**Desktop glue-dispensing machine, three axes, with camera**

**Who needs it**
- Assemblers of small electronic modules, and machine builders who serve them.
- Needles scrape parts and miss narrow gaps. The machine must find each part and shoot heated glue in without touching it. Parts are loaded by hand.

**Performance**
- Travel 300 × 300 mm, lift 100 mm; 800 mm/s across, 200 mm/s up and down.
- Repeatability 0.01 mm.
- Load: 8 kg on the table, 5 kg on the lift.
- Up to 1,000 drops a second.
- Camera and nozzle both reach all of a 200 × 200 mm fixture. Fixture and work are up to 90 mm high.

**Must fit**
- A bench space 800 wide, 750 deep and 800 mm high, without monitor, keyboard and cords.
- At most 80 kg with monitor.
- Customers' fixtures: M4 screws at 40 mm pitch, 6 mm dowels 40 or 80 mm apart.
- 30 cc glue barrels with luer tips.
- 230 V through a C14 inlet, 800 W; air at 6 bar.

**Safety and service**
- Two-channel emergency stop to ISO 13850; no restart before a reset.
- The head drops no more than 1 mm when power fails.
- Glue barrels are changed without tools.
- Electrics can be reached without taking down the axes.

**Business**
- 150 machines a year.
- Factory cost €9,000, glue valve included.
- The maker is a small special-machine shop that works in sheet and plate. Tooling for the whole product may cost €5,000. One fitter builds each machine.

# The design

## What the numbers ask

I assume 0.5 g. An axis then reaches 800 mm/s in 0.16 s and 65 mm, which suits a 300 mm stroke. Camera and nozzle sit side by side, 68.5 mm apart, so a 200 mm fixture needs 268.5 mm of cross travel; 300 covers it.

## Which part moves

| Layout | At the brief's limits | Verdict |
|---|---|---|
| Table runs front to back under a fixed bridge; bridge carries cross axis and lift | Table axis moves 3.5 + 8 = 11.5 kg | Chosen |
| Bridge travels over a fixed table | Moves about 26 kg, and needs a guide on each side | Heavier, one more guide to align |
| Table moves both ways, head only lifts | A 240 mm table sweeps 540 mm; the chosen bridge is 456 clear. Width grows from 688 to 772 mm | 28 mm left for all running clearance |

The table is 240 × 240 mm, its top 225 above the bench. The nozzle hangs 107 mm above it and comes down to 7 mm.

## One module, used twice

Table and cross axis share one module: a 490 mm trough with two 15 mm profile rails 90 apart, four ball blocks, a 16 mm ball screw and a 200 W servo. One set of parts at 300 a year serves the cost aim better than two sets at 150.

Milling the trough from solid would turn a 116 × 50.5 section (5,860 mm²) into about 2,080 mm² before its seats are cut, or 5.0 kg of chips each. An extrusion needs a die, which is where the tooling money goes. Only seats and ends are then milled.

The screw's lead follows from the speed. At 16 mm, 800 mm/s is 3,000 rpm, the motor's rated speed (200 W / 0.64 N m). A 10 mm lead would need 4,800 rpm.

The lift has one rail, a 12 × 5 screw at 2,400 rpm and a 100 W servo with a brake, since a ball screw runs back under load.

Thrust is 0.9 × 2π × torque / lead. Screw, coupling and rotor resist like extra mass, estimated at 7.5 kg (16 kg on the lift).

| Axis | Moved mass | Needed at 0.5 g | Rated / peak |
|---|---|---|---|
| Table | 11.5 kg | 19 × 4.9 = 93 N | 226 / 671 N |
| Cross | 8.9 + 5 kg | 21.4 × 4.9 = 105 N | 226 / 671 N |
| Lift | 3.4 + 5 kg | 82 + 24.4 × 4.9 = 202 N | 362 / 1,074 N |

Each screw is held at the motor end by a pair of angular-contact bearings. The far bearing floats 0.5 mm each way, so a warm screw can grow.

## Stopping before the end

Limit switches stand 2 mm past the travel, urethane stops 12 mm further on table and cross axis. Braking from full speed takes ½ × 21.4 × 0.8² / 671 = 10.2 mm, and 2 ms of delay add 1.6. The stops meet the carriage, not the bearing blocks. The outer ball block still has 4.5 mm of rail there.

## A bridge that doesn't sway

The cross axis pushes 433 mm above the bench. Two 25.4 mm plates carry it, each screwed to the base plate and tied to it by a gusset that passes 6 mm under the table's trough. I estimate 2,950 N/mm at the nozzle along the cross axis. Accelerating 13.9 kg at 0.5 g then moves it 68 / 2,950 = 0.02 mm, which must die out before a drop is fired.

The 12.7 mm aluminium base plate weighs about 9.4 kg. Steel of that thickness would add 18 kg and break the mass limit.

## The head, and a new barrel

A thousand drops a second calls for a piezo jet valve. It is bought complete with heaters; developing one for 150 machines makes no sense. Two pins locate it, one of them diamond-shaped, so a replacement returns to its place.

Air at 6 bar lifts the barrel's cap with 0.6 × π/4 × 22.6² = 241 N. An arm holds it down through a thumb screw 25 mm from the arm's pivot. Beside the pivot hole that gives 241 × 25 / (3.5 × 10² / 6), about 103 MPa. Even doubled for the hole's notch, that stays under 6061-T6's yield of 240 MPa. With the barrel vented, three turns free the arm, and it swings back.

## Made from sheet and plate

| Pieces | Material | Process | What it asks of the shape |
|---|---|---|---|
| Base plate, uprights, gussets, the lift's back plate | aluminium 6061-T6 | routed from plate | flat outlines, edge holes by jig |
| Troughs | aluminium 6063-T6 | extruded, milled | constant section |
| Carriages, saddle, pedestals, bearing and strip blocks, brackets, head parts | 6061-T6 | milled | mostly two set-ups |
| Table | 6061-T6 | faced, drilled | plain plate |
| Deck bars | 6061-T6 | sawn, drilled | stock section |
| Casing, covers, columns, cabinet, chain bracket | steel DC01, 1.21 to 3.04 mm | laser, edges rounded by machine, folded (the beam's front strip stays flat), powder-coated | open corners, clinched nuts |
| Switchgear panel | galvanised DX51D | laser, edges rounded by machine, folded | no coating |
| Bearing caps | steel S355 | laser, zinc-plated | flat |
| Sensor flags | DC01 | laser, zinc-plated | flat |
| Feet, pads | 11SMnPb30, NBR | turned; cut from sheet | round |
| Input/output board | FR4 | etched, placed | – |

Large sheet pieces don't fit the tumbler, and brushing by hand can miss a burr that cuts. So their flat blanks have their edges rounded by machine before folding, which adds a little to the price of each.

A cast frame would need patterns and an outside foundry, and the die has first call on the €5,000.

Rails, screws, bearings, couplings, servos, drives, computer, camera, lens, light, valve, switchgear and instruments are bought.

## Power, stop and cables

Rated outputs add up to 500 W of motors, 170 W at 24 V, 100 W for the jet controller, 10 W for temperature controllers and 20 W for the monitor: 800 W. Losses come on top, so the motion controller has to cap programmed acceleration at 0.5 g. The motors then give at most ((93 + 105) × 0.8 + 202 × 0.2) / 0.9 = 221 W, the sum falls to 521 W, and 279 W are left for losses.

The stop button's two channels go to a safety relay. It orders a quick stop; 0.1 s later it removes torque, opens two contactors in series, sets the lift's brake and vents the barrel. It closes again only on Reset.

A stop button doesn't keep fingers out, and parts are loaded by hand beside axes that push with up to 1,074 N. An interlocked guard round the working space must keep torque off the axes, the lift's brake set and the glue valve shut while it is open; its size, mass and price have to be worked out within the brief's limits.

Nine lines run to lift and head through a chain 60 mm wide inside. They and two separators fill 49.5 mm; the separators keep the motor's and brake's cables from the signals. The 62 mm bend is 7.75 diameters of the thickest cable. Wiring climbs inside the columns, and the cross motor's end reaches into the cabinet hung on the left column.

## Building and servicing it

1. Fit drives, computer, supply and switchgear to the open base plate.
2. Build each module on the bench: rails, screw and motor, with the coupling clamped last, then ball blocks and carriage.
3. Lower in the table module, then fit casing, saddle, axis cover and table.
4. Erect the bridge, tighten its gussets, and close the beam.
5. Add feet, columns and cabinet.
6. Hang the lift's plate with its rail and drive on the cross carriage, add the lift's own carriage and housing, then fit chain and head.
7. Connect the cables, which are laid before the covers over them close, test the stop, close the side covers, and calibrate nozzle to camera.

Each module stands on one dowel in a hole and one in a slot, so one fitter can seat it. The side covers end 20 mm ahead of the columns and come off with the bridge standing.

## Check against the brief

The model that follows doesn't yet have the guard, and can't be released without it.

| Target | Verdict |
|---|---|
| Travel 300 × 300 × 100 mm | Met: stops stand 14 mm past each end, the lift's 4 mm |
| 800 and 200 mm/s | Met: 3,000 and 2,400 rpm, motors rated 3,000 |
| 8 kg and 5 kg | Met: every axis below rated thrust at 0.5 g |
| Repeatability 0.01 mm | To be tested cold and warm: 4 K lengthen 200 mm of screw by 0.01 mm, so how often the camera must re-reference has to be worked out |
| 1,000 drops a second | Met by the valve's 1,000 Hz rating; to be tested with each glue |
| 200 × 200 fixture for both tools | Met: common field 231 × 238 mm |
| Work 90 mm high | Met: 17 mm under the raised nozzle |
| 800 × 750 × 800 mm | Met without the guard: about 688 × 634 × 723, over screw heads, stop button and cable loop |
| 80 kg | To be weighed: a tally of pieces gives about 70 kg, which leaves 10 for cables and guard |
| Fixture pattern, barrels, C14, 6 bar | Met: 6 × 6 M4 threads and three 6 mm dowel holes at 40 mm, luer socket, C14 inlet, regulator to 8 bar |
| 800 W | To be tested: rated outputs reach 800 W before losses, 521 W with acceleration capped |
| Emergency stop, reset | Built in; to be tested |
| Hands safe while parts are loaded | Missed: the guard still has to be designed |
| Head drop 1 mm | To be tested: estimate 0.5 mm from rest. Lowering at 200 mm/s, it covers 1 mm in 5 ms, so how the drive slows it before the brake bites has to be worked out |
| Barrel without tools | Met: thumb screw, swinging arm, push-in luer tip |
| Access to electrics | Met: side covers, rear panel and cabinet lid come off with the axes standing |
| €9,000; €5,000 tooling | Not costed; both must be before release. Served by the shared module, a single extrusion die and no castings |

Weak spots still open:
- Braking uses 11.8 of the 12 mm before the stops, with mass and delay estimated. Unless both are confirmed, speed near the ends must be cut.
- With the stops squeezed 4 mm, the ball blocks have 0.5 mm of rail left. Whether 6.8 J at full speed squeezes them further has to be worked out.
- At each screw's motor end the bearing cap rests on the bearings alone, so its screws must be drawn evenly, to 0.4 N m. The fitter needs a preset torque driver.
- The three axes' sensor plugs are alike and can be swapped, though without electrical harm. They must be keyed, or an axis can lose its limit switches.

design.py (build123d, millimetres) builds the pieces and their assembly, and ends with product, the parts list, where each made piece names the folder of its shop programs. Its other words: bodies: what moves as one, the first standing still; joins: how the copies of a body hold; joints: a tree, each at 0 in the pose drawn; stops: copies that meet at the end of a range; couples: gears, screws, belts and cables; springs: their two ends; cables: drawn only; order: each copy with the way it comes from, and how far; show: about six seconds of the product at work; beside: lies by the product; carries: the load of its use; yearly: how many are made in a year; spec: the ratings, loads, sizes and flows of such a product; drives: what moves each axis; tools: tool points with their payload. Part 1 of 5:

FILE: design.py
"""Desktop three-axis vision glue-jetting robot: a table (Y) under a fixed bridge (X) that carries the head's lift (Z)."""
import math
from collections import defaultdict
from functools import cache
from itertools import accumulate, product as combinations_of
from types import SimpleNamespace

from build123d import *


RIGHT, LEFT, BACK, FRONT, UP, DOWN = (Vector(v) for v in ((1, 0, 0), (-1, 0, 0), (0, 1, 0), (0, -1, 0), (0, 0, 1), (0, 0, -1)))

# ---- Stock and standards
SHEET, THIN, THICK = 1.52, 1.21, 3.04  # steel gauges
BEND_R = {SHEET: 1.6, THIN: 1.3, THICK: 3.2}  # inside radii
SHEET_R, THIN_R, THICK_R = (t + BEND_R[t] for t in (SHEET, THIN, THICK))  # outside radii
SEAM = 0.3  # gap where two sheets meet
SLIT, BRIDGE = 1.6, 2  # knock-outs
PITCH = {3: 0.5, 4: 0.7, 5: 0.8, 6: 1, 8: 1.25, 12: 1.75}  # ISO metric coarse
CORE = {3: 2.5, 4: 3.3, 5: 4.2, 6: 5, 8: 6.8, 12: 10.2}
CLEAR = {3: 3.4, 4: 4.5, 5: 5.5, 6: 6.6, 8: 9}
SINK = {3: 6.5, 4: 7.5, 5: 9.5, 6: 11, 8: 14.5}
CLINCH = {3: (4.2, 6.3, 1.5), 4: (5.4, 7.9, 2)}  # hole, body, height
STANDOFF_D = 7.1
DOWEL_FIT = 0.02  # a dowel's hole is so much under on the pressed side, over on the other
JOURNAL_PRESS, END_FLOAT = 0.006, 0.5  # the far journal is k5, and its bearing slides so much each way
BEARING_NIP = 0.6  # the fixed pair, up to 0.5 under its width, stands proud of its block: the cap bears on the rings alone, its screws drawn evenly to 0.4 N m
LEAD_IN = 0.5
RUN_OUT = 3  # pitches of core hole under a blind thread
PILLAR, SHORT_PILLAR, BOARD_PILLAR, DRIVE_PILLAR = 11, 8, 8, 50

# ---- Base
BASE_W, BASE_D = 490, 615
SKIRT_Z, DECK_Z, LEAN = 45, 180, 30
PLATE_T, PLATE_Z, PLATE_FRONT = 12.7, 46, 6
FLOOR_Z = PLATE_Z + PLATE_T
PLATE_X = BASE_W / 2 - SHEET - 0.08
PLATE_WINDOWS = [((-45, 45), (90, 430)), ((-170, 170), (22, 50))]  # air inlets
DOWEL_SLOT = 9  # each module stands on one dowel in a hole and one in a slot
SKIRT_SCREW_Y = (40, 220, 400, 593)
SERVICE_WINDOW = ((62, 380), (66, 158))
SIDE_Z, SIDE_SET_BACK, SIDE_STANDOFF = (54, 165), 2, 12
SIDE_X = BASE_W / 2 - SHEET + SIDE_STANDOFF + THIN
DOOR_END, REAR_COVER_Z = 400, (58, SIDE_Z[1])  # the side covers end clear of columns and cabinet, so that they come off
DOOR_SCREWS = (48, 390), (74, 149)  # y and z
REAR_COVER_SCREWS = (412, 593), sum(REAR_COVER_Z) / 2  # below the cabinet
REAR_FLANGE, REAR_SCREW_X, REAR_SCREW_Y = 20, (-200, -80, 80, 200), BASE_D - 12
DECK_KNOCK_OUT = (137, 542, 36, 26)
BUTTON_X, BUTTON_Z, BUTTON_HOLE, STOP_HOLE = (-187, -127, 127, 187), 126, 19.4, 22.5
FOOT_X, FOOT_Y, FOOT_D = 212, (52, 548), 80
PAD_T, FOOT_RIM, FOOT_H, FOOT_BOSS, FOOT_STUD = 7, 14, 20, 30, 50
FOOT_RECESS = (56, 8)  # in the sole: diameter and depth
FAN_AT, FAN_HOLES, INLET_AT = (185, 120), 71.5, (-95, 140)
PORT_WINDOW = ((-215, -85), (68, 98))  # the computer's face closes it to a finger, below its fins
INLET_CUT = (27.6, 31.6)  # IEC 60320 C14 with fuse drawer

# ---- Linear module, the same for X and Y: x along the travel from the motor, y across, z up from the rail seats
TRAVEL, LIMIT_PAST = 300, 2  # a limit switch stands so far beyond each end of the travel
BED_L, BED_W, BED_H, BED_FLOOR = 490, 116, 49, 41
BED_FLANGE, BED_WEB, BED_MOUTH, BED_RIDGE, SEAT_DEPTH = 8, 10, 64, 1.5, 1
BED_END_SCREW_Z, BED_DOWEL_Z, BED_PILLAR_X = (-6, -42), -24, 150
BED_PILLAR_Z = (-3.5, -44.5)
RAIL_GAUGE, RAIL_PITCH, RAIL_L, RAIL_HOLES = 90, 60, 470, 7  # the ball blocks stay on the rail with the bumpers squeezed
RAIL_W, RAIL_H, RAIL_SINK = 15, 12.5, 5.3  # EG15 profile rail
BLOCK_L, BLOCK_W, BLOCK_H, BLOCK_HOLES = 57, 34, 24, 26  # EGH15CA ball block
BLOCK_X = (-20, 38)  # on the carriage
CARRIAGE_L, CARRIAGE_W, CARRIAGE_T, CARRIAGE_SINK = 130, 127, 10, 4.5
CARRIAGE_NOTCH = (14, 52)  # in each end, for the strip's block: depth and width
LAND_H, LAND_Y = 1, ((BLOCK_W - RAIL_GAUGE) / 2, (RAIL_GAUGE - BLOCK_W) / 2 - 0.5)  # under the carriage: one rail's ball blocks are set against its edge
WING_L, WING_T, WING_H, WING_Y, WING_SCREW_X = 96, 11, 9, 47, 42
WING_TOP = BLOCK_H + CARRIAGE_T + WING_H
SCREW_Z = -10  # the screw's axis
MOTOR_WINDOW = (66, (-54, 22))
SHOULDER_T, END_SHOULDER_T = 4, 3
FLAG_W, FLAG_L, FLAG_SCREW_Y, FLAG_SLOT = 50, 14, 21, 7
SENSOR_LANE = 12  # home and limit switch lie two of their widths apart, out of each other's field
SENSOR_SCREW, SENSOR_TAIL, SENSOR_HOLE, HOME_OFFSET = 13, 19, 30, 8

# The two sizes of screw drive, about the screw's axis, x = 0 at the fixed block's face
LARGE = SimpleNamespace(
    prefix="", travel=TRAVEL, braking=12, squeeze=4, end_room=4, d=16, lead=16, slot=62, drop=BED_FLOOR + SCREW_Z, top=32, taper=8, bumper=None,
    foot_m=5, foot_y=18, foot_screw=16, foot_grip=BED_H - BED_FLOOR, bracket_run_out=1.5,
    bearing=(12, 17.1, 28, 16), end_bearing=(10, 15.1, 26, 8), cap=40, cap_hole=23, cap_screw=13.5, locknut=(19, 9), end_d=10, end_l=23,
    coupling=(32, 35), hub_l=12, disc_bore=15, clamp=(4, 10, 11.3, 3.5), coupling_x=-31, motor_x=-74, bracket_t=10,
    motor=(60, 67.5), pilot=50, motor_pcd=70, motor_m=5, motor_screw=16, motor_flange=7, shaft=(14, 30), motor_turn=0,  # 60 mm servo face
    sockets={"motor": -46.5, "encoder": -60.5},
    nut=(28, 35), flange=(48, 40, 10), nut_holes=(13.4, 13.4), nut_m=5, nut_screw=20,  # DIN 69051 nut, 45 long at this lead
    bracket=(54, 21, BLOCK_H - LAND_H - SCREW_Z), bracket_x=(6, 16), bracket_y=20)
SMALL = SimpleNamespace(
    prefix="Z ", travel=100, braking=2, squeeze=2, end_room=8, d=12, lead=5, slot=50, drop=27, top=20, taper=0, bumper=(20.5, -13.5),
    foot_m=4, foot_y=9, foot_screw=20, foot_grip=11.7, bracket_run_out=RUN_OUT,
    bearing=(8, 12.5, 22, 14), end_bearing=(6, 10.2, 19, 6), cap=32, cap_hole=17.5, cap_screw=11, locknut=(13, 6.5), end_d=6, end_l=17,
    coupling=(25, 25), hub_l=9, disc_bore=9, clamp=(3, 8, 8.3, 2.5), coupling_x=-26, motor_x=-61, bracket_t=10,
    motor=(40, 101.5), pilot=30, motor_pcd=46, motor_m=4, motor_screw=12, motor_flange=5, shaft=(8, 25), motor_turn=-90,  # 40 mm servo face
    sockets={"motor": -54.5, "brake": -70, "encoder": -85.5},
    nut=(24, 22), flange=(40, 30, 10), nut_holes=(13.9, 8), nut_m=4, nut_screw=20,  # 32 long at this lead
    bracket=(50, 17, 21), bracket_x=(6, 16), bracket_y=21)
for k in (LARGE, SMALL):
    k.overrun = LIMIT_PAST + k.braking
    k.nut_start = k.flange[2] + k.nut_m + k.squeeze + k.overrun
    k.fixed_t = k.bearing[3] + SHOULDER_T
    k.end_x = k.nut_start + k.travel + k.nut[1] + k.overrun + k.end_room
    k.end_t = END_SHOULDER_T + k.end_bearing[3] + 2 * END_FLOAT
    k.far_x = k.end_x + END_SHOULDER_T + END_FLOAT
    k.block_x = ((BEARING_NIP - k.fixed_t) / 2, k.end_x + k.end_t / 2, k.motor_x + k.bracket_t / 2)
    k.motor_hole = k.motor_pcd / 2 * math.cos(math.radians(45))
DATUM_X = BED_L / 2 - LARGE.end_t - LARGE.end_x  # the fixed block's face on the bed
NUT_ON_CARRIAGE = DATUM_X + LARGE.nut_start + TRAVEL / 2
BUMPER_Z = 29.5  # X and Y run against two bumpers on each of the bed's supports; Z against one on each bearing block
BUMPERS = {"Carriage bumper": (12, (BED_L - TRAVEL - CARRIAGE_L) / 2 - LARGE.overrun), "Long bumper": (8, SMALL.nut_start - SMALL.overrun), "Short bumper": (8, SMALL.end_room)}

# ---- Table axis
Y_MID, Y_RAIL_Z, Y_POSE = 316, 143, 101
PEDESTAL_T, PEDESTAL_W, NECK_W, NECK_BEVEL, DECK_SLOT = 15.88, 132, 106, 1.5, 108
PEDESTAL_Y = [Y_MID + s * (BED_L + PEDESTAL_T) / 2 for s in (-1, 1)]
PEDESTAL_SCREW_X = 48
DECK_BAR, DECK_BAR_SCREW_Z = (BED_L + 2 * PEDESTAL_T, 6.35, 25.4), (-20, -10)  # carries the deck beside its slot; z from its top
Y_COVER_W, Y_COVER_Z, Y_COVER_LIP, Y_COVER_SCREW_X, Y_COVER_SCREW_Z = 122, 205, 10, 41.5, 189
SADDLE_L, SADDLE_W, SADDLE_T, RISER_T = 120, 147, 8, 11
TABLE, TABLE_T, TABLE_Z, TABLE_OFFSET = 240, 9.5, 225, 23
TABLE_PITCH, TABLE_HOLES, TABLE_SCREW_Y, TABLE_DOWEL_Y, TABLE_SINK = 40, 6, 50, 84, 5.5
GAUGE_HOLES = (110, (70, 105))
RISER_X = (SADDLE_W - RISER_T) / 2
SADDLE_Z = Y_RAIL_Z + WING_TOP
SADDLE_H = TABLE_Z - TABLE_T - SADDLE_Z

# ---- Bridge
X_RAIL_Y, X_Z, X_POSE = 458.5, 433, -124
UPRIGHT_T, UPRIGHT_Y, UPRIGHT_TOP, UPRIGHT_STEP = 25.4, (428, 530), 499, 372
UPRIGHT_WALL, UPRIGHT_POCKET = 10, (509.5, 367)  # the bed's end lies in a pocket: the wall behind it, its rear and its floor
UPRIGHT_OUT = BED_L / 2 + UPRIGHT_WALL
UPRIGHT_X = UPRIGHT_OUT - UPRIGHT_T / 2
UPRIGHT_SCREW_Y, UPRIGHT_DOWEL_Y = (440, 479, 518), 498.5
UPRIGHT_WINDOW = ((454, 504), (205, 335))  # where the sway bends it least
GUSSET_T, GUSSET_Y, GUSSET_X, GUSSET_Z = 9.53, 459.5, (3, 62, 205, UPRIGHT_OUT - UPRIGHT_T), (88, 160)
GUSSET_SCREW_X, GUSSET_SCREW_Z, GUSSET_SINK = (20, 115, 195), (78, 148), 5.5
COLUMN_SCREW_Y, COLUMN_SCREW_Z = (444, 516), (200, 490)
COLUMN_IN, COLUMN_OUT, COLUMN_Y = 228, UPRIGHT_OUT + SHORT_PILLAR + THIN, (420, 560)
DECK_NOTCH, DECK_GROMMET_L = (231, (424, 556)), 25
PANEL_FLANGE, PANEL_SCREW_X, PANEL_SCREW_Z = 16, 238, (220, 347)
BEAM_TOP, BEAM_BOTTOM = X_Z + BED_W / 2 + PILLAR + THIN, X_Z - BED_W / 2 - SHORT_PILLAR - THIN
BEAM_X, BEAM_Y, BEAM_LIP = COLUMN_IN - SEAM, (421.5, 559), (13, 12)
BEAM_SCREW_X, BEAM_SCREW_Z = (-200, 0, 200), 378
STRIP_H, STRIP_Y, STRIP_SCREW_X, STRIP_SCREW_Z = 80, 422.7, 223.5, 22
STRIP_BLOCK, STRIP_BLOCK_SCREW_Z = (25.5, 11, 50), 10
CABLE_SLOT, CABLE_WINDOW_R = ((178, 214), (510, 552)), 6
CABINET_WINDOWS = [((432, 553), (396, 470)), ((528, 553), (212, 262))]

# ---- Lift: x down from the height Z_DATUM, y to the right, z forward from the rail seat
Z_DATUM, Z_DRIVE_X = 514, -12.5
Z_PLATE_X, Z_PLATE_T = (-175, 164), 12.7
Z_RAIL_Y, Z_RAIL_X, Z_RAIL_L, Z_RAIL_HOLES, Z_SCREW_Y = -29, 44, 230, 4, 19
Z_RAIL_ROOM = 0.3  # the rail is set against the outer shoulder of its seat, and has so much room on the other side
Z_RAIL_SEAT = (Z_RAIL_Y - RAIL_W / 2, Z_RAIL_Y + RAIL_W / 2 + Z_RAIL_ROOM)
Z_BLOCK_X = (-38, 22)
Z_CARRIAGE_X, Z_CARRIAGE_Y, Z_RISER_Y, Z_DECK = (-82, 52), (-47.5, 46), -11, (48, 56)
Z_WING_X, Z_WING_Y, Z_WING_T, Z_WING_TOP, Z_WING_PITCH, Z_WING_L = -48, 30, 10, 60.5, 22, 68
Z_CABLE_SLOT = ((-167, -116), (-20, 0))
LEAD_GROOVE, LEAD_GROOVE_DEPTH, LEAD_CLIP_X, LEAD_CLIP_Y, LEAD_CLIP_T = ((-130, 102), (-20, -11.5)), 3, (-100, 5, 65), -8.8, 0.8  # the switches' leads lie in it
Z_COVER_W, Z_COVER_FRONT, Z_COVER_X, Z_SLOT_X, Z_SLOT_W = 100, 58.7, (-177, 166), (-90, 92), 12
Z_COVER_SCREW_X = (-156, -6, 146)
Z_PLATE_W = Z_COVER_W - 2 * THIN - 0.18
Z_BACK_Y = X_RAIL_Y - WING_TOP
Z_SEAT_Y = Z_BACK_Y - SMALL.foot_grip

# ---- Cable chain
CHAIN_Y, CHAIN_H, CHAIN_R, CHAIN_WALL, CHAIN_PITCH = (470, 535), 20, 62, 2.5, 24
CHAIN_LOOP_X, CHAIN_FIXED_X, CHAIN_MOVING_X, CHAIN_FOOT = -229, 151, -168, 24
CHAIN_SCREW_Y = (487, 518)
CHAIN_LINES = {"camera": 5, "sensors": 5.5, "encoder": 5, "first separator": 1.5, "brake": 3, "motor": 8, "second separator": 1.5,
               "light": 3, "heater": 6, "valve": 5, "air": 6}  # widths, from the front
CHAIN_GAP = (CHAIN_Y[1] - CHAIN_Y[0] - 2 * CHAIN_WALL - sum(CHAIN_LINES.values())) / (len(CHAIN_LINES) + 1)
LANES = {line: CHAIN_Y[0] + CHAIN_WALL + end - d / 2 for (line, d), end in zip(CHAIN_LINES.items(), accumulate(d + CHAIN_GAP for d in CHAIN_LINES.values()))}
CHAIN_Z, SHELF_Z = BEAM_TOP + CHAIN_H / 2, BEAM_TOP + 2 * CHAIN_R
SHELF_X, SHELF_BACK, SHELF_WALL, SHELF_EAR = (-72, 8), CHAIN_Y[1] + 4, 77, 54  # x from the carriage's middle
SHELF_SCREW_X, SHELF_SCREW_Z = 35, 600

# ---- Head: x from the carriage's middle, y back from the head plate's face, z above the bench
HEAD_W, HEAD_T, HEAD_Z, HEAD_NOTCH = 122, 7.94, (347, 595), (-45, 385)
HEAD_Y = Z_SEAT_Y - Z_WING_TOP - HEAD_T
HEAD_SPARE = [(-42, 460), (-21, 460), (-7, 548), (-7, 533), (-7, 518), (46, 465), (49, 452)]
TOOL_Y = -28.5  # camera and nozzle stand in one row
CAMERA_X, CAMERA, CAMERA_Z, LENS_Z = -33.5, 29, (560, 594), (498, 537)
CAMERA_MOUNT_W, CAMERA_MOUNT_Z, CAMERA_MOUNT_SCREW, CAMERA_SCREW = 18, (555, 594), (-7, (568, 586)), (8, 577)
CAMERA_DOWEL, CAMERA_LIP = (-14, (561, 588)), 4
LIGHT_X, LIGHT_D, LIGHT_Z = (-102, -10.5), 44, (385, 431)
LIGHT_PLATE_X, LIGHT_PLATE_Z, LIGHT_PLATE_T = (-65, 7), (385, 449), 6.35
LIGHT_SCREW_X, LIGHT_SCREW_Z = (-56, -20), (394, 422)
POST_X, POST_D, POST_SCREW_X, POST_SCREW_Z, POST_PITCH, POST_NOTCH = (-10, 7), 37, -4.5, 411, 12, (20, 4)
VALVE_X, VALVE_W, VALVE_D, VALVE_Z = 35, 25, 40, (353, 462)
VALVE_MOUNT_W, VALVE_MOUNT_T, VALVE_MOUNT_Z, VALVE_MOUNT_SCREW, VALVE_SCREW_Z = 52, 9.53, (350, 441), (21.5, (360, 432)), (378, 422)
VALVE_DOWEL_Z, VALVE_DOWEL_PROUD = (365, 435), 5  # a round dowel near the nozzle, a diamond pin above it
DIAMOND_HEAD, DIAMOND_LAND, DIAMOND_ANGLE = (3.97, 5.5), 1, 30  # diameter and length; its two lands let the holes lie 0.1 nearer or further apart
HEATER, HEATER_Y, HEATER_Z, BASE_SEAM_Z = 35, -68, (353, 370, 477), 361
FLUID_Z, FLUID_Y, NOZZLE_Z = (335, 350), (-88, -18), 332
TAPPET_D, TAPPET_LIFT, ORIFICE, ORIFICE_L, TAPPET_RING = 2, 0.25, 0.3, 0.8, (1.8, 1)  # a ball tip on a 90 degree seat
FLEXURE_Y, STACK_Y, STACK_Z = -16, -14, (382, 418)  # the lever makes 0.32 of the stack's 0.04: the lift, and 0.07 to load the seat
CARTRIDGE, CARTRIDGE_AT = (4, 25), (6, 344.5)  # heats the nozzle from behind its chamber: y and z
BARREL_D, BARREL_BORE, CAP_Z = 25.4, 22.6, (480, 499)  # 30 cc barrel with a luer tip
ARM_T, ARM_X, ARM_LEG, ARM_Z, ARM_H, ARM_SCREW_Z = 9.53, (3, 47), 12, (454, 519), 10, (459.5, 473)
ARM_PIVOT_X, ARM_STOP, DIMPLE = 10, (5, 3), 1.5  # the arm swings back for a new barrel; shut, its thumb screw stands in a dimple of the cap
ARM_SLOT, CAP_RING = 20, (19, 2)  # the O-ring's bore and cord
PLUG_AT, PLUG_WAY, PLUG_L = Vector(2, 295, 526), Vector(-9, 0, -4).normalized(), (26, 16)  # in the valve's lead
COUPLER_AT, COUPLER_WAY, COUPLER_L = Vector(-55, 334, 660), Vector(2, -3, 5).normalized(), 28
AIR_COUPLER_AT, AIR_COUPLER_WAY, AIR_COUPLER_L = Vector(-80, 318, 678), Vector(-9, -3, 4).normalized(), (16, 26)  # in the air tube: its plug and its socket
HEATER_PLUG_AT, HEATER_PLUG_WAY, HEATER_PLUG_L = Vector(-143, 285, 553), Vector(10, -1, -28).normalized(), (34, 24)
LIGHT_PLUG_AT, LIGHT_PLUG_WAY, LIGHT_PLUG_L = Vector(-177, 290, 607), Vector(-1, 0, -12).normalized(), 48
TAG_AT, TAG_WAY, TAG = Vector(-195, 287, 529), Vector(-1, 0, -3).normalized(), (62, 17, 4)  # on the light's lead
TIE_AT, TIE_TURN, BUNDLE_D = Vector(-54, 359, 629), 45, 13  # holds the wrapped bundle to the lift's housing

# ---- Cabinet
CABINET_X, CABINET_Y, CABINET_Z, CABINET_FLANGE = (-419, -COLUMN_OUT), (420, 610), (128, BEAM_TOP), 16
CABINET_MID, INSTRUMENT_X = -341, 34
CONTROLLER_Z, CONTROLLER_FACE, CONTROLLER_BODY, CONTROLLER_SCREW = 420, (107, 138, 3), (86, 116, 130), (44.5, 64.5)
THERMO_Z, THERMO_CUT = 302, 45.4  # IEC 61554, 48 x 48: 45 +0.6
DISPLAY_Z, DISPLAY_CUT, REGULATOR_Z, REGULATOR_HOLE = 241, 31.4, 196, 12.5
ROCKER_Z, ROCKER_CUT = 154, (28.4, 22.4)
LID_SCREW_Y, LID_SCREW_Z = (450, 580), (170, 460)
LID_VENT_Z, CABINET_FAN_AT = (165, 215), (-368, 452)  # air comes in low through the lid and leaves at the top of the rear wall
RELAY_X, RELAY_Z, RELAY_SCREW, UNIT_FLANGE = (-375, -315), 305, 23.8, 5
TERMINALS_AT, TERMINALS_SCREW, TERMINALS_H = (-340, 352), 54, 16
VENT_AT, VENT_SCREW, AIR_INLET_AT, AIR_INLET_HOLE = (-330, 225), 10, (-375, 165), 14.5

# ---- Electrics in the base: middle, and length, width, height
LUG, LUG_T = 6, 2
DRIVE, DRIVE_AT = (126, 150, 40), {"y": (128, 146, FLOOR_Z), "x": (128, 318, FLOOR_Z), "z": (128, 318, FLOOR_Z + LUG_T + DRIVE_PILLAR)}  # their plugs face the right side cover
PC, PC_AT = (140, 120, 52), (-150, 543, FLOOR_Z)
SUPPLY, SUPPLY_AT = (130, 86, 43), (156, 522, FLOOR_Z)  # in the fan's draught, behind the rear panel
FILTER, FILTER_AT, FILTER_LUG = (64, 40, 28), (-170, 142), 8  # x and z on the rear panel; its holes leave room for a socket on the nuts
GEAR_X, GEAR_Y, GEAR_Z, GEAR_TOP = -80, (74, 388), 118.5, 175  # the switchgear's panel stands upright and faces the left side cover
GEAR_FOOT, GEAR_SCREW_X, GEAR_SCREW_Y = 20, -68, (95, 231, 367)
MOTION, MOTION_Y = (120, 90, 35), 136
DIN_Y, DIN_L, DIN_H = 294, 184, 82
DIN_UNITS = {  # places along the rail; width, depth to the terminal screws, depth
    "Light controller": ((216,), (22.5, 48, 60)), "Safety relay": ((239,), (22.5, 100, 116)), "Contactor": ((265, 293), (27, 48, 66)),
    "Breaker": ((325,), (36, 48, 70)), "Terminal block": ((362,), (36, 44, 50))}
BOARD_AT, BOARD, BOARD_SCREW = Location((-191, 140, 0), 90), (140, 90, 1.6), (65, 40)
BOARD_PLUGS = {  # from the board's middle
    "supply": (52, -37), "relay": (31, -37), "buttons": (10, -37), "light": (-8, -37), "Y": (-26, -37), "fan": (-47, -37),
    "Z": (50, 37), "X": (30, 37), "brake": (12, 37), "drive": (-6, 37), "cabinet": (-30, 37), "controller": (-58, 0)}
WASHER_T, STUD_L = 0.5, 10
BASE_EARTH = {  # one screw for each earth wire: x, y, and the turn of its lug
    "inlet": (-70, 606, 90), "rear panel": (-56, 606, 90), "cabinet": (-232, 600, 90), "terminals": (-150, 425, 90),
    "shell": (-190, 400, 0), "left cover": (-215, 350, 90), "right cover": (222, 250, 90)}
PANEL_EARTH, CABINET_EARTH = (-48, 130), ((-295, 165), (-295, 190))  # x and z
SHELL_EARTH, DOOR_EARTH, LID_EARTH = (399, 112), (290, 104), (545, 275)  # y and z

# ---- On the bench
MONITOR_AT, MONITOR, MONITOR_Z = (470, 388), (410, 18, 293), 76
KEYBOARD_AT, KEYBOARD, KEYBOARD_TURN = (424, 242), (276, 130), 4
MOUSE_AT = (593, 238)


# ---------------------------------------------------------------- Features
def grid(xs, ys, zs):
    """Every point that the given coordinates make."""
    return [Vector(p) for p in combinations_of(*(v if isinstance(v, (list, tuple)) else [v] for v in (xs, ys, zs)))]


def both(v, mid=0):
    return (mid - v, mid + v)


def row(count, pitch, mid=0):
    return [mid + (i - (count - 1) / 2) * pitch for i in range(count)]


def facing(spots, way):
    return [Plane(origin=p, z_dir=way).location for p in spots]


def block(x, y, z, mode=Mode.ADD):
    with Locations((sum(x) / 2, sum(y) / 2, sum(z) / 2)):
        Box(*(abs(b - a) for a, b in (x, y, z)), mode=mode)


def pins(spots, way, d, length, mode=Mode.ADD):
    with Locations(*facing(spots, way)):
        Cylinder(d / 2, length, align=(Align.CENTER, Align.CENTER, Align.MIN), mode=mode)


def drill(spots, way, d, depth):
    pins(spots, way, d, depth, Mode.SUBTRACT)


def tap(spots, way, m, depth, run_out=RUN_OUT):
    """A blind thread, and some pitches of core hole under it."""
    drill(spots, way, m, depth)
    drill(spots, way, CORE[m], depth + run_out * PITCH[m])


def counterbore(spots, way, m, sink, depth):
    drill(spots, way, CLEAR[m], depth)
    drill(spots, way, SINK[m], sink)


def seat(spots, way, d, depth, blind=False):
    """A reamed or bored hole with its lead-in; under a blind one, the drill goes 1 deeper."""
    drill(spots, way, d, depth)
    if blind:
        drill(spots, way, round(d - 0.2, 1), depth + 1)
    with Locations(*facing(spots, way)):
        Cone(d / 2 + LEAD_IN, d / 2, LEAD_IN, align=(Align.CENTER, Align.CENTER, Align.MIN), mode=Mode.SUBTRACT)


def across(axis, at):
    """A sketch plane square to an axis, on which points are (y, z), (x, z) or (x, y), and the way in which that axis runs from it."""
    return {"x": (Plane.YZ.offset(at), RIGHT), "y": (Plane.XZ.offset(-at), BACK), "z": (Plane.XY.offset(at), UP)}[axis]


def prism(axis, span, points, radius=0, mode=Mode.ADD):
    """An outline, extruded along an axis."""
    plane, way = across(axis, span[0])
    with BuildSketch(plane, mode=Mode.PRIVATE) as outline:
        Polygon(*points, align=None)
        if radius:
            fillet(outline.vertices(), radius)
    extrude(outline.sketch, span[1] - span[0], dir=way, mode=mode)


def slab(axis, span, a, b, radius=0, mode=Mode.ADD):
    """A rectangle with round corners, extruded along an axis."""
    prism(axis, span, [(a[0], b[0]), (a[1], b[0]), (a[1], b[1]), (a[0], b[1])], radius, mode)


def window(axis, span, a, b, radius=0):
    slab(axis, span, a, b, radius, Mode.SUBTRACT)


def slots(axis, span, spots, length, width, turn=0):
    plane, way = across(axis, span[0])
    with BuildSketch(plane, mode=Mode.PRIVATE) as cuts:
        with Locations(*spots):
            SlotOverall(length, width, rotation=turn)
    extrude(cuts.sketch, span[1] - span[0], dir=way, mode=Mode.SUBTRACT)


def knock_out(axis, span, at, w, h=None):
    """A blank that hangs on two bridges until it is wanted; round if it has no h."""
    plane, way = across(axis, span[0])
    with BuildSketch(plane, mode=Mode.PRIVATE) as slit:
        with Locations(at):
            for less, mode in ((0, Mode.ADD), (SLIT, Mode.SUBTRACT)):
                RectangleRounded(w - 2 * less, h - 2 * less, 2.4 - less, mode=mode) if h else Circle(w / 2 - less, mode=mode)
            Rectangle(2 * w, BRIDGE, mode=Mode.SUBTRACT)
    extrude(slit.sketch, span[1] - span[0], dir=way, mode=Mode.SUBTRACT)


def turned(points, axis=Axis.Z, at=(0, 0, 0), mode=Mode.ADD):
    """A half section of (radius, place along the axis), revolved."""
    with BuildSketch(Plane(origin=at, x_dir=axis.direction, z_dir=BACK), mode=Mode.PRIVATE) as half:
        Polygon(*[(along, r) for r, along in points], align=None)
    revolve(half.sketch.faces(), Axis(at, axis.direction), mode=mode)


def hexagon(af, span, axis="z", mode=Mode.ADD):
    corner = af / 2 / math.cos(math.radians(30))
    prism(axis, span, [(corner * math.cos(math.radians(a)), corner * math.sin(math.radians(a))) for a in range(0, 360, 60)], mode=mode)


def set_back(inward, toward, t):
    return (t + BEND_R[t]) / math.tan(math.radians(inward.get_angle(toward) / 2))


def flange(a, b, inward, toward, height, t, ears=(0, 0)):
    """A bend and its leg along the outer corner a to b. The sheet runs inward from there, the leg toward; ears widen the leg to close a corner."""
    a, b, back = Vector(a), Vector(b), set_back(inward, toward, t)
    along, inside = (b - a).normalized(), (inward - toward * inward.dot(toward)).normalized()
    root, start = a + inward * back, a + toward * back
    centre = start + inside * (t + BEND_R[t])
    section = Face(Wire.make_polygon([start, start + inside * t, start + inside * t + (b - a), start + (b - a)]))
    revolve(section, Axis(centre, (start - centre).cross(root - centre)), 180 - inward.get_angle(toward))
    extrude(section, height - back, dir=toward)
    for end, way, ear in ((start, -along, ears[0]), (start + (b - a), along, ears[1])):
        if ear:
            low, high = end + toward * t, end + toward * (height - back)
            extrude(Face(Wire.make_polygon([low, high, high + inside * t, low + inside * t])), ear, dir=way)


# ---------------------------------------------------------------- Hole patterns that two pieces share
SLOPE = Vector(0, -LEAN, SKIRT_Z - DECK_Z).normalized()  # down the front of the base
FRONT_NORMAL = Vector(0, SLOPE.Z, -SLOPE.Y)


def front_y(z):
    return LEAN * (z - SKIRT_Z) / (DECK_Z - SKIRT_Z)


def lugs(size, z=0, at=(0, 0)):
    """The mounting holes of an electrical unit: two on a diagonal, or a drive's four."""
    corners = grid(both(size[0] / 2 - 2 * LUG, at[0]), both(size[1] / 2 + (FILTER_LUG if size is FILTER else LUG - 1), at[1]), z)
    return corners if size is DRIVE else corners[::3]


def floor_lugs(z):
    return lugs(DRIVE, z, DRIVE_AT["y"]) + lugs(PC, z, PC_AT) + lugs(SUPPLY, z, SUPPLY_AT)


def gear_holes(x):
    """Those of the motion controller and of the mounting rail, on the switchgear's panel."""
    return [Vector(x, MOTION_Y - p.X, GEAR_Z + p.Y) for p in lugs(MOTION)], grid(x, both(DIN_L / 2 - 10, DIN_Y), GEAR_Z)


def filter_holes(y):
    return [Vector(p.X, y, p.Y) for p in lugs(FILTER, at=FILTER_AT)]


def fan_holes(at, y):
    return grid(both(FAN_HOLES / 2, at[0]), y, both(FAN_HOLES / 2, at[1]))


def fan_grille(at, wall):
    drill(fan_holes(at, wall[0]), BACK, CLEAR[4], wall[1] - wall[0])
    for z in row(9, 8):
        slots("y", wall, [(at[0], at[1] + z)], round(2 * math.sqrt(38 ** 2 - z ** 2)), 5)


def board_holes(z, at=BOARD_AT):
    return [(at * Pos(p)).position for p in grid(both(BOARD_SCREW[0]), both(BOARD_SCREW[1]), z)]


def sensors(k):
    """Near limit, home and far limit: the place of each sensing face, and the way its tail points."""
    near, far = both(k.travel / 2 + FLAG_L / 2 + LIMIT_PAST, k.nut_start + (k.nut[1] + k.travel) / 2)
    return [(near, -SENSOR_LANE, 1), (near + HOME_OFFSET, SENSOR_LANE, 1), (far, -SENSOR_LANE, -1)]


def block_screws(xs, ys, z):
    return [p for x in xs for y in ys for p in grid(both(BLOCK_HOLES / 2, x), both(BLOCK_HOLES / 2, y), z)]


# ---------------------------------------------------------------- Base
@cache
def make_base_plate():
    ear, rear = (UPRIGHT_Y[0], UPRIGHT_Y[1]), BASE_D - SHEET
    half = [(PLATE_X, PLATE_FRONT), (PLATE_X, ear[0]), (UPRIGHT_OUT, ear[0]), (UPRIGHT_OUT, ear[1]), (PLATE_X, ear[1]), (PLATE_X, rear)]
    with BuildPart() as plate:
        prism("z", (PLATE_Z, FLOOR_Z), half + [(-x, y) for x, y in reversed(half)], 5)
        for x, y in PLATE_WINDOWS:
            slots("z", (PLATE_Z, FLOOR_Z), [(sum(x) / 2, v) for v in row(int((y[1] - y[0]) / 18) + 1, 18, sum(y) / 2)], x[1] - x[0], 10)
        drill(grid(both(FOOT_X), FOOT_Y, PLATE_Z), UP, 12, PLATE_T)
        counterbore(grid(both(PEDESTAL_SCREW_X), PEDESTAL_Y, PLATE_Z), UP, 6, 6.5, PLATE_T)
        counterbore(grid(both(UPRIGHT_X), UPRIGHT_SCREW_Y, PLATE_Z), UP, 8, 8.2, PLATE_T)
        counterbore(grid([s * x for s in (-1, 1) for x in GUSSET_SCREW_X], GUSSET_Y, PLATE_Z), UP, 5, GUSSET_SINK, PLATE_T)
        drill(grid(0, PEDESTAL_Y[0], PLATE_Z) + grid(UPRIGHT_X, UPRIGHT_DOWEL_Y, PLATE_Z), UP, 6 + DOWEL_FIT, PLATE_T)
        for at, turn in (((0, PEDESTAL_Y[1]), 90), ((-UPRIGHT_X, UPRIGHT_DOWEL_Y), 0)):  # each slot points at its module's hole
            slots("z", (PLATE_Z, FLOOR_Z), [at], DOWEL_SLOT, 6 + DOWEL_FIT, turn)
        drill(floor_lugs(PLATE_Z) + lugs(DRIVE, PLATE_Z, DRIVE_AT["x"]) + grid(GEAR_SCREW_X, GEAR_SCREW_Y, PLATE_Z) + [Vector(x, y, PLATE_Z) for x, y, _ in BASE_EARTH.values()], UP, 4, PLATE_T)
        drill(board_holes(PLATE_Z), UP, 3, PLATE_T)
        for way in (RIGHT, LEFT):
            tap(grid(-way.X * PLATE_X, SKIRT_SCREW_Y, PLATE_Z + PLATE_T / 2), way, 4, 10)
        tap(grid(REAR_SCREW_X, rear, PLATE_Z + PLATE_T / 2), FRONT, 4, 10)
    return plate.part


@cache
def make_gusset():  # ties an upright to the base plate against the thrust of X; its toe passes under the table's bed
    (toe, knee, shoulder, back), (low, high) = GUSSET_X, GUSSET_Z
    with BuildPart() as gusset:
        prism("y", both(GUSSET_T / 2), [(toe, FLOOR_Z), (back, FLOOR_Z), (back, high), (shoulder, high), (knee, low), (toe, low)])
        fillet([e for e in gusset.edges().filter_by(Axis.Y) if toe + 1 < e.center().X < back - 1], 20)
        tap(grid(GUSSET_SCREW_X, 0, FLOOR_Z), UP, 5, 14.5)
        tap(grid(back, 0, GUSSET_SCREW_Z), LEFT, 5, 12)
    return gusset.part


@cache
def make_switchgear_panel():
    front, rear = GEAR_Y
    with BuildPart() as panel:
        block((GEAR_X, GEAR_X + SHEET), GEAR_Y, (FLOOR_Z + SHEET_R, GEAR_TOP))
        flange((GEAR_X, front, FLOOR_Z), (GEAR_X, rear, FLOOR_Z), UP, RIGHT, GEAR_FOOT, SHEET)
        drill(grid(GEAR_SCREW_X, GEAR_SCREW_Y, FLOOR_Z), UP, CLEAR[4], SHEET)
        drill(sum(gear_holes(GEAR_X), []), RIGHT, CLINCH[4][0], SHEET)
    return panel.part


@cache
def make_foot():
    r, hollow, depth = FOOT_D / 2, FOOT_RECESS[0] / 2, FOOT_RECESS[1]
    with BuildPart() as foot:
        turned([(6, depth), (hollow - 1, depth), (hollow, depth - 1), (hollow, 0), (r - LEAD_IN, 0), (r, LEAD_IN), (r, FOOT_RIM - 1), (r - 1, FOOT_RIM), (FOOT_BOSS / 2, FOOT_H), (6, FOOT_H)])
    return foot.part


@cache
def make_foot_pad():
    with BuildPart() as pad:
        with BuildSketch():
            Circle(FOOT_D / 2)
            Circle(FOOT_RECESS[0] / 2, mode=Mode.SUBTRACT)
        extrude(amount=PAD_T)
    return pad.part


@cache
def make_shell():
    w, deck = BASE_W / 2, (DECK_Z - SHEET, DECK_Z)
    first = LEAN + set_back(BACK, SLOPE, SHEET)
    behind = SHEET / -SLOPE.Z + SEAM  # the side walls end behind the front
    with BuildPart() as shell:
        block(both(w - SHEET_R), (first, BASE_D), deck)
        flange((SHEET_R - w, LEAN, DECK_Z), (w - SHEET_R, LEAN, DECK_Z), BACK, SLOPE, math.hypot(LEAN, DECK_Z - SKIRT_Z), SHEET, (SHEET_R, SHEET_R))
        for way in (RIGHT, LEFT):
            x, wall, top = way.X * w, sorted((way.X * w, way.X * (w - SHEET))), DECK_Z - SHEET_R - SHEET
            for y0, y1 in ((first, DECK_NOTCH[1][0]), (DECK_NOTCH[1][1], BASE_D)):
                flange((x, y0, DECK_Z), (x, y1, DECK_Z), -way, DOWN, DECK_Z - SKIRT_Z, SHEET)
            prism("x", wall, [(first, top), (front_y(top) + behind, top), (behind, SKIRT_Z), (first, SKIRT_Z)])
            block((way.X * DECK_NOTCH[0], x), DECK_NOTCH[1], deck, Mode.SUBTRACT)
            block((way.X * (GUSSET_X[3] - LEAD_IN), x), (DECK_NOTCH[1][0], UPRIGHT_Y[1] + LEAD_IN), deck, Mode.SUBTRACT)
            window("x", wall, *SERVICE_WINDOW, 8)
            drill(grid(x, SKIRT_SCREW_Y, PLATE_Z + PLATE_T / 2), -way, CLEAR[4], SHEET)
            drill(grid(x, *DOOR_SCREWS) + grid(x, *REAR_COVER_SCREWS), -way, STANDOFF_D, SHEET)
        drill(grid(-w, *SHELL_EARTH), RIGHT, 4, SHEET)
        window("z", deck, both(DECK_SLOT / 2), both(BED_L / 2 + PEDESTAL_T + LEAD_IN, Y_MID), 1)
        drill(grid(REAR_SCREW_X, REAR_SCREW_Y, DECK_Z), DOWN, CLEAR[4], SHEET)
        knock_out("z", deck, DECK_KNOCK_OUT[:2], *DECK_KNOCK_OUT[2:])
        drill(grid(BUTTON_X, front_y(BUTTON_Z), BUTTON_Z), -FRONT_NORMAL, BUTTON_HOLE, SHEET)
        drill(grid(0, front_y(BUTTON_Z), BUTTON_Z), -FRONT_NORMAL, STOP_HOLE, SHEET)
    return shell.part


@cache
def make_rear_panel():
    w, top, wall = BASE_W / 2 - SHEET - SEAM, DECK_Z - SHEET, (BASE_D - SHEET, BASE_D)
    with BuildPart() as panel:
        block(both(w), wall, (SKIRT_Z, top - SHEET_R))
        flange((SHEET - w, BASE_D, top), (w - SHEET, BASE_D, top), DOWN, FRONT, REAR_FLANGE, SHEET)
        drill(grid(REAR_SCREW_X, REAR_SCREW_Y, top), DOWN, CLINCH[4][0], SHEET)
        drill(grid(REAR_SCREW_X, BASE_D, PLATE_Z + PLATE_T / 2) + filter_holes(BASE_D), FRONT, CLEAR[4], SHEET)
        drill(grid(PANEL_EARTH[0], BASE_D, PANEL_EARTH[1]), FRONT, 4, SHEET)
        fan_grille(FAN_AT, wall)
        window("y", wall, both(INLET_CUT[0] / 2, INLET_AT[0]), both(INLET_CUT[1] / 2, INLET_AT[1]), 1)
        window("y", wall, *PORT_WINDOW, 4)
    return panel.part


SIDE_DEPTH = SIDE_X - BASE_W / 2 - 0.1


def side_cover():
    low, top, rear = *SIDE_Z, DOOR_END - SEAM
    edge = lambda z: front_y(z) + SIDE_SET_BACK
    inward, high = -FRONT_NORMAL, top - THIN_R
    foot, head = (Vector(SIDE_X, edge(z), z) for z in (low - inward.Z * THIN_R, high - inward.Z * THIN_R))
    nose = head + inward * THIN_R
    with BuildPart() as cover:
        prism("x", (SIDE_X - THIN, SIDE_X), [((foot + inward * THIN_R).Y, low), (rear, low), (rear, high), (nose.Y, high)])
        flange(foot, head + SLOPE * THIN, inward, LEFT, SIDE_DEPTH, THIN, (0, THIN + 1.2))
        flange((SIDE_X, nose.Y, top), (SIDE_X, rear, top), DOWN, LEFT, SIDE_DEPTH, THIN, (0.6, 0))
        drill(grid(SIDE_X, *DOOR_SCREWS), LEFT, CLEAR[4], THIN)
        drill(grid(SIDE_X, *DOOR_EARTH), LEFT, 4, THIN)
    return cover.part


@cache
def make_corner_cover():  # behind a side cover; turned over, it fits the left side
    (low, top), rear = REAR_COVER_Z, BASE_D - SIDE_SET_BACK
    with BuildPart() as cover:
        block((SIDE_X - THIN, SIDE_X), (DOOR_END, rear - THIN_R), (low + THIN_R, top - THIN_R))
        flange((SIDE_X, rear, low + THIN_R), (SIDE_X, rear, top - THIN_R), FRONT, LEFT, SIDE_DEPTH, THIN, (1, 1))
        for z, inward in ((low, UP), (top, DOWN)):
            flange((SIDE_X, DOOR_END, z), (SIDE_X, DECK_NOTCH[1][0], z), inward, LEFT, SIDE_DEPTH, THIN)
            flange((SIDE_X, DECK_NOTCH[1][1], z), (SIDE_X, rear - THIN_R, z), inward, LEFT, SIDE_DEPTH, THIN, (0, THIN_R))
        drill(grid(SIDE_X, *REAR_COVER_SCREWS), LEFT, CLEAR[4], THIN)
    return cover.part


@cache
def make_right_side_cover():
    return side_cover()


@cache
def make_left_side_cover():
    with BuildPart() as cover:
        add(mirror(side_cover(), Plane.YZ, mode=Mode.PRIVATE))
    return cover.part


@cache
def make_io_board():
    with BuildPart() as board:
        with BuildSketch():
            RectangleRounded(*BOARD[:2], 3)
        extrude(amount=BOARD[2])
        drill(board_holes(0, Location()), UP, 3.2, BOARD[2])
    return board.part


# ---------------------------------------------------------------- Linear modules
def bed_section():
    """The trough as it is extruded."""
    w, floor, outer, inner = BED_W / 2, SEAT_DEPTH - BED_FLOOR, (RAIL_GAUGE + BED_WEB) / 2, (RAIL_GAUGE - BED_WEB) / 2
    half = [(w, -BED_H), (w, floor), (outer, floor), (outer, -BED_FLANGE), (w, -BED_FLANGE), (w, BED_RIDGE),
            (BED_MOUTH / 2, BED_RIDGE), (BED_MOUTH / 2, -BED_FLANGE), (inner, -BED_FLANGE), (inner, floor)]
    with BuildSketch(Plane.YZ, mode=Mode.PRIVATE) as section:
        Polygon(*half, *[(-y, z) for y, z in reversed(half)], align=None)
        fillet([v for v in section.vertices() if inner - 1 < abs(v.X) < outer + 1], 4)
    return section.sketch


@cache
def make_bed():
    k, ends = LARGE, both(BED_L / 2)
    with BuildPart() as bed:
        extrude(bed_section(), BED_L / 2, both=True)
        block(ends, both((RAIL_GAUGE + RAIL_W) / 2), (0, BED_RIDGE), Mode.SUBTRACT)  # rail seats, each with a shoulder
        block(ends, both(k.slot / 2), (-BED_FLOOR, SEAT_DEPTH - BED_FLOOR), Mode.SUBTRACT)  # locates the bearing blocks
        tap(grid(row(RAIL_HOLES, RAIL_PITCH), both(RAIL_GAUGE / 2), 0), DOWN, 4, 10.5)
        drill(grid([DATUM_X + x for x in k.block_x], both(k.foot_y), -BED_FLOOR), DOWN, CLEAR[k.foot_m], k.foot_grip)
        drill(grid(DATUM_X + k.block_x[0], 0, -BED_FLOOR), DOWN, 5 - DOWEL_FIT, k.foot_grip)
        for x, y, tail in sensors(k):
            drill(grid(DATUM_X + x + tail * SENSOR_SCREW, y, -BED_FLOOR), DOWN, 3, k.foot_grip)
            drill(grid(DATUM_X + x + tail * SENSOR_HOLE, y, -BED_FLOOR), DOWN, 10, k.foot_grip)
        for way in (RIGHT, LEFT):  # the ends are milled with the seats, and the jig of their holes lies on the seats
            tap(grid(-way.X * BED_L / 2, both(RAIL_GAUGE / 2), BED_END_SCREW_Z), way, 6, 17)
            seat(grid(-way.X * BED_L / 2, both(RAIL_GAUGE / 2), BED_DOWEL_Z), way, 5 + DOWEL_FIT, 7)
        for way, z in zip((FRONT, BACK), BED_PILLAR_Z):
            tap(grid(both(BED_PILLAR_X), -way.Y * BED_W / 2, z), way, 5, 9)
    return bed.part


@cache
def make_carriage():
    top, (depth, width) = CARRIAGE_T + WING_H, CARRIAGE_NOTCH
    with BuildPart() as carriage:
        slab("z", (0, CARRIAGE_T), both(CARRIAGE_L / 2), both(CARRIAGE_W / 2), 3)
        block(both(CARRIAGE_L / 2), LAND_Y, (-LAND_H, 0))
        for x in both(CARRIAGE_L / 2):
            window("z", (-LAND_H, CARRIAGE_T), both(depth, x), both(width / 2), 4)
        with BuildSketch(Plane.XY.offset(CARRIAGE_T)):
            with GridLocations(0, 2 * WING_Y, 1, 2):
                RectangleRounded(WING_L, WING_T, 2)
        extrude(amount=WING_H)
        counterbore(block_screws(BLOCK_X, both(RAIL_GAUGE / 2), CARRIAGE_T), DOWN, 4, CARRIAGE_SINK, CARRIAGE_T)
        counterbore(grid([NUT_ON_CARRIAGE + x for x in LARGE.bracket_x], both(LARGE.bracket_y), CARRIAGE_T), DOWN, 4, CARRIAGE_SINK, CARRIAGE_T + LAND_H)
        tap(grid(both(WING_SCREW_X), both(WING_Y), top), DOWN, 5, 12)
        seat(grid(0, both(WING_Y), top), DOWN, 5 - DOWEL_FIT, 6, True)
    return carriage.part


def stand(k, span, taper=0, run_out=RUN_OUT):
    """The body of a block that stands in the bed's slot, screwed from below; a taper lets the ball blocks pass."""
    w = k.slot / 2 - 0.03
    half = [(w, -k.drop), *[(w, -12)] * bool(taper), (w - taper, k.top)]
    prism("x", span, half + [(-y, z) for y, z in reversed(half)], 1)
    tap(grid(sum(span) / 2, both(k.foot_y), -k.drop), UP, k.foot_m, k.foot_screw - k.foot_grip + 1.2, run_out)


def fixed_block(k):
    face = BEARING_NIP - k.fixed_t
    with BuildPart() as housing:
        stand(k, (face, 0), k.taper)
        seat(grid(face, 0, 0), RIGHT, k.bearing[2], k.bearing[3] - BEARING_NIP)
        drill(grid(0, 0, 0), LEFT, k.cap_hole, SHOULDER_T)
        tap(grid(face, both(k.cap_screw), both(k.cap_screw)), RIGHT, 3, 8)
        seat(grid(k.block_x[0], 0, -k.drop), UP, 5 + DOWEL_FIT, 7)  # its dowel takes the thrust
        if k.bumper:
            tap(grid(0, *k.bumper), LEFT, 4, 7.5)
    return housing.part

def end_block(k):
    with BuildPart() as housing:
        stand(k, (0, k.end_t), k.taper)
        seat(grid(k.end_t, 0, 0), LEFT, k.end_bearing[2] + 0.01, k.end_t - END_SHOULDER_T)  # the outer ring floats between shoulder and cap
        drill(grid(0, 0, 0), RIGHT, k.cap_hole, END_SHOULDER_T)
        drill(grid(0, both(k.cap_screw), both(k.cap_screw)), RIGHT, 3, k.end_t)
        if k.bumper:
            drill(grid(0, *k.bumper), RIGHT, 4, k.end_t)
    return housing.part


def motor_bracket(k):
    with BuildPart() as bracket:
        stand(k, (0, k.bracket_t), run_out=k.bracket_run_out)  # the foot's holes end short of the motor's register
        seat(grid(0, 0, 0), RIGHT, k.pilot + 0.03, k.bracket_t)
        drill(grid(0, both(k.motor_hole), both(k.motor_hole)), RIGHT, k.motor_m, k.bracket_t)
    return bracket.part


def nut_bracket(k):
    width, below, above = k.bracket
    with BuildPart() as bracket:
        slab("x", (0, k.nut[1]), both(width / 2), (-below, above), 1)
        seat(grid(0, 0, 0), RIGHT, k.nut[0] + 0.05, k.nut[1])
        tap(grid(0, both(k.nut_holes[0]), both(k.nut_holes[1])), RIGHT, k.nut_m, k.nut_screw - k.flange[2] + 1.5)
        tap(grid(k.bracket_x, both(k.bracket_y), above), DOWN, 4, 11)
        tap(grid(k.nut[1] / 2, both(FLAG_SCREW_Y), -below), UP, 3, 6)
    return bracket.part


def bearing_cap(k):
    with BuildPart() as cap:
        with BuildSketch():
            RectangleRounded(k.cap + 2, k.cap + 2, 4)
            Circle(k.cap_hole / 2, mode=Mode.SUBTRACT)
            with GridLocations(2 * k.cap_screw, 2 * k.cap_screw, 2, 2):
                Circle(CLEAR[3] / 2, mode=Mode.SUBTRACT)
        extrude(amount=THICK)
    return cap.part


@cache
def make_fixed_block():
    return fixed_block(LARGE)


@cache
def make_end_block():
    return end_block(LARGE)


@cache
def make_motor_bracket():
    return motor_bracket(LARGE)


@cache
def make_nut_bracket():
    return nut_bracket(LARGE)


@cache
def make_bearing_cap():
    return bearing_cap(LARGE)


@cache
def make_z_fixed_block():
    return fixed_block(SMALL)


@cache
def make_z_end_block():
    return end_block(SMALL)


@cache
def make_z_motor_bracket():
    return motor_bracket(SMALL)


@cache
def make_z_nut_bracket():
    return nut_bracket(SMALL)


@cache
def make_z_bearing_cap():
    return bearing_cap(SMALL)


@cache
def make_flag():  # the steel that the inductive switches see; its slots set their trip point
    with BuildPart() as flag:
        with BuildSketch():
            RectangleRounded(FLAG_L, FLAG_W + 2, 2)
            with GridLocations(0, 2 * FLAG_SCREW_Y, 1, 2):
                SlotOverall(FLAG_SLOT, CLEAR[3], mode=Mode.SUBTRACT)
        extrude(amount=SHEET)
    return flag.part


# ---------------------------------------------------------------- Table axis
@cache
def make_pedestal():
    t, shoulder, top = both(PEDESTAL_T / 2), DECK_Z - SHEET, Y_COVER_Z - SHEET
    with BuildPart() as pedestal:
        slab("y", t, both(PEDESTAL_W / 2), (FLOOR_Z, shoulder))
        slab("y", t, both(NECK_W / 2), (shoulder, top))
        chamfer(pedestal.edges().group_by(Axis.Z)[-1].sort_by(Axis.Y)[0], NECK_BEVEL)  # clears the cover's bend
        for way in (RIGHT, LEFT):  # a relief lets the deck lie on the shoulder
            slots("y", t, [(way.X * (NECK_W / 2 + 3.5), shoulder)], 10, 7, 90)
            tap(grid(way.X * PEDESTAL_W / 2, 0, [shoulder + z for z in DECK_BAR_SCREW_Z]), -way, 4, 11)
        window("y", t, both(MOTOR_WINDOW[0] / 2), [Y_RAIL_Z + z for z in MOTOR_WINDOW[1]], 5)
        drill(grid(both(RAIL_GAUGE / 2), t[0], [Y_RAIL_Z + z for z in BED_END_SCREW_Z]), BACK, CLEAR[6], PEDESTAL_T)
        drill(grid(both(RAIL_GAUGE / 2), t[0], Y_RAIL_Z + BED_DOWEL_Z), BACK, 5 - DOWEL_FIT, PEDESTAL_T)
        drill(grid(both(RAIL_GAUGE / 2), t[0], Y_RAIL_Z + BUMPER_Z), BACK, 4, PEDESTAL_T)
        tap(grid(both(Y_COVER_SCREW_X), t[0], Y_COVER_SCREW_Z), BACK, 3, 7)
        tap(grid(both(Y_COVER_SCREW_X), 0, top), DOWN, 3, 7)
        tap(grid(both(PEDESTAL_SCREW_X), 0, FLOOR_Z), UP, 6, 16)
        seat(grid(0, 0, FLOOR_Z), UP, 6 - DOWEL_FIT, 10)
    return pedestal.part


@cache
def make_deck_bar():
    length, t, height = DECK_BAR
    with BuildPart() as bar:
        block(both(t / 2), both(length / 2), (-height, 0))
        drill(grid(-t / 2, [y - Y_MID for y in PEDESTAL_Y], DECK_BAR_SCREW_Z), RIGHT, CLEAR[4], t)
    return bar.part


@cache
def make_saddle():
    with BuildPart() as saddle:
        with BuildSketch():
            RectangleRounded(SADDLE_W, SADDLE_L, 1)
        extrude(amount=SADDLE_H)
        block(both(SADDLE_W / 2 - RISER_T), both(SADDLE_L / 2), (SADDLE_T, SADDLE_H), Mode.SUBTRACT)
        window("z", (0, SADDLE_T), both(30), both(35), 8)
        drill(grid(both(WING_Y), both(WING_SCREW_X), SADDLE_T), DOWN, CLEAR[5], SADDLE_T)
        seat(grid(both(WING_Y), 0, 0), UP, 5 + DOWEL_FIT, SADDLE_T)
        tap(grid(both(RISER_X), both(TABLE_SCREW_Y), SADDLE_H), DOWN, 5, 10)
        seat(grid(both(RISER_X), 0, SADDLE_H), DOWN, 5 - DOWEL_FIT, 8, True)
    return saddle.part


@cache
def make_table():
    with BuildPart() as table:
        with BuildSketch():
            RectangleRounded(TABLE, TABLE, 2)
        extrude(amount=TABLE_T)
        drill(grid(row(TABLE_HOLES, TABLE_PITCH), row(TABLE_HOLES, TABLE_PITCH), TABLE_T), DOWN, 4, TABLE_T)
        drill(grid(*GAUGE_HOLES, TABLE_T), DOWN, 3, TABLE_T)
        seat(grid(row(3, TABLE_PITCH), TABLE_DOWEL_Y, TABLE_T), DOWN, 6 + DOWEL_FIT / 2, TABLE_T)  # 6 H7, for the fixture's dowels
        counterbore(grid(both(RISER_X), both(TABLE_SCREW_Y, -TABLE_OFFSET), TABLE_T), DOWN, 5, TABLE_SINK, TABLE_T)
        seat(grid(both(RISER_X), -TABLE_OFFSET, 0), UP, 5 + DOWEL_FIT, 5, True)
    return table.part


@cache
def make_y_cover():
    w, front, rear = Y_COVER_W / 2, PEDESTAL_Y[0] - PEDESTAL_T / 2 - SHEET, PEDESTAL_Y[1] + PEDESTAL_T / 2 + 1
    with BuildPart() as cover:
        block(both(w - SHEET_R), (front + SHEET_R, rear), (Y_COVER_Z - SHEET, Y_COVER_Z))
        flange((SHEET_R - w, front, Y_COVER_Z), (w - SHEET_R, front, Y_COVER_Z), BACK, DOWN, Y_COVER_Z - DECK_Z - SEAM, SHEET, (SHEET_R, SHEET_R))
        for way in (RIGHT, LEFT):
            flange((way.X * w, front + SHEET_R, Y_COVER_Z), (way.X * w, rear, Y_COVER_Z), -way, DOWN, Y_COVER_LIP, SHEET, (1, 0))
        slots("y", (front, front + SHEET), [(x, Y_COVER_SCREW_Z) for x in both(Y_COVER_SCREW_X)], 9, CLEAR[3], 90)
        drill(grid(both(Y_COVER_SCREW_X), PEDESTAL_Y[1], Y_COVER_Z), DOWN, CLEAR[3], SHEET)
    return cover.part


# ---------------------------------------------------------------- Bridge
def upright():
    t, (front, rear) = both(UPRIGHT_T / 2), UPRIGHT_Y
    with BuildPart() as plate:
        prism("x", t, [(front, FLOOR_Z), (rear, FLOOR_Z), (rear, UPRIGHT_TOP), (STRIP_Y, UPRIGHT_TOP), (STRIP_Y, UPRIGHT_STEP + 12), (front, UPRIGHT_STEP - 12)])
        fillet([e for e in plate.edges().filter_by(Axis.X) if abs(e.center().Z - UPRIGHT_STEP) < 20], 20)
        window("x", (t[0], t[1] - UPRIGHT_WALL), (STRIP_Y - 10, UPRIGHT_POCKET[0]), (UPRIGHT_POCKET[1], UPRIGHT_TOP + 10), 5)
        window("x", t, sorted(X_RAIL_Y - z for z in MOTOR_WINDOW[1]), both(MOTOR_WINDOW[0] / 2, X_Z), 5)
        window("x", t, *UPRIGHT_WINDOW, 15)
        for heights, d in ((BED_END_SCREW_Z, CLEAR[6]), ([BED_DOWEL_Z], 5 - DOWEL_FIT), ([BUMPER_Z], 4)):
            drill(grid(t[1], [X_RAIL_Y - z for z in heights], both(RAIL_GAUGE / 2, X_Z)), LEFT, d, UPRIGHT_WALL)
        drill(grid(t[1], STRIP_Y + STRIP_BLOCK[1] / 2, both(STRIP_BLOCK_SCREW_Z, X_Z)), LEFT, CLEAR[4], UPRIGHT_WALL)
        tap(grid(t[1], COLUMN_SCREW_Y, COLUMN_SCREW_Z), LEFT, 5, UPRIGHT_WALL)
        counterbore(grid(t[1], GUSSET_Y, GUSSET_SCREW_Z), LEFT, 5, GUSSET_SINK, UPRIGHT_T)
        tap(grid(0, UPRIGHT_SCREW_Y, FLOOR_Z), UP, 8, 18)
        seat(grid(0, UPRIGHT_DOWEL_Y, FLOOR_Z), UP, 6 - DOWEL_FIT, 10)
    return plate.part


@cache
def make_upright():  # the right one
    return upright()


@cache
def make_left_upright():
    with BuildPart() as plate:
        add(mirror(upright(), Plane.YZ, mode=Mode.PRIVATE))
    return plate.part


@cache
def make_strip_block():  # x from the floor of the upright's pocket
    length, depth, height = STRIP_BLOCK
    with BuildPart() as holder:
        slab("y", (0, depth), (-length, 0), both(height / 2), 3)
        tap(grid(0, depth / 2, both(STRIP_BLOCK_SCREW_Z)), LEFT, 4, 11.5)
        drill(grid(STRIP_SCREW_X - BED_L / 2, 0, both(STRIP_SCREW_Z)), BACK, 3, depth)
    return holder.part


@cache
def make_strip():
    with BuildPart() as strip:
        with BuildSketch():
            RectangleRounded(2 * BEAM_X, STRIP_H, 1)
            with GridLocations(2 * STRIP_SCREW_X, 2 * STRIP_SCREW_Z, 2, 2):
                Circle(CLEAR[3] / 2, mode=Mode.SUBTRACT)
        extrude(amount=THICK)
    return strip.part
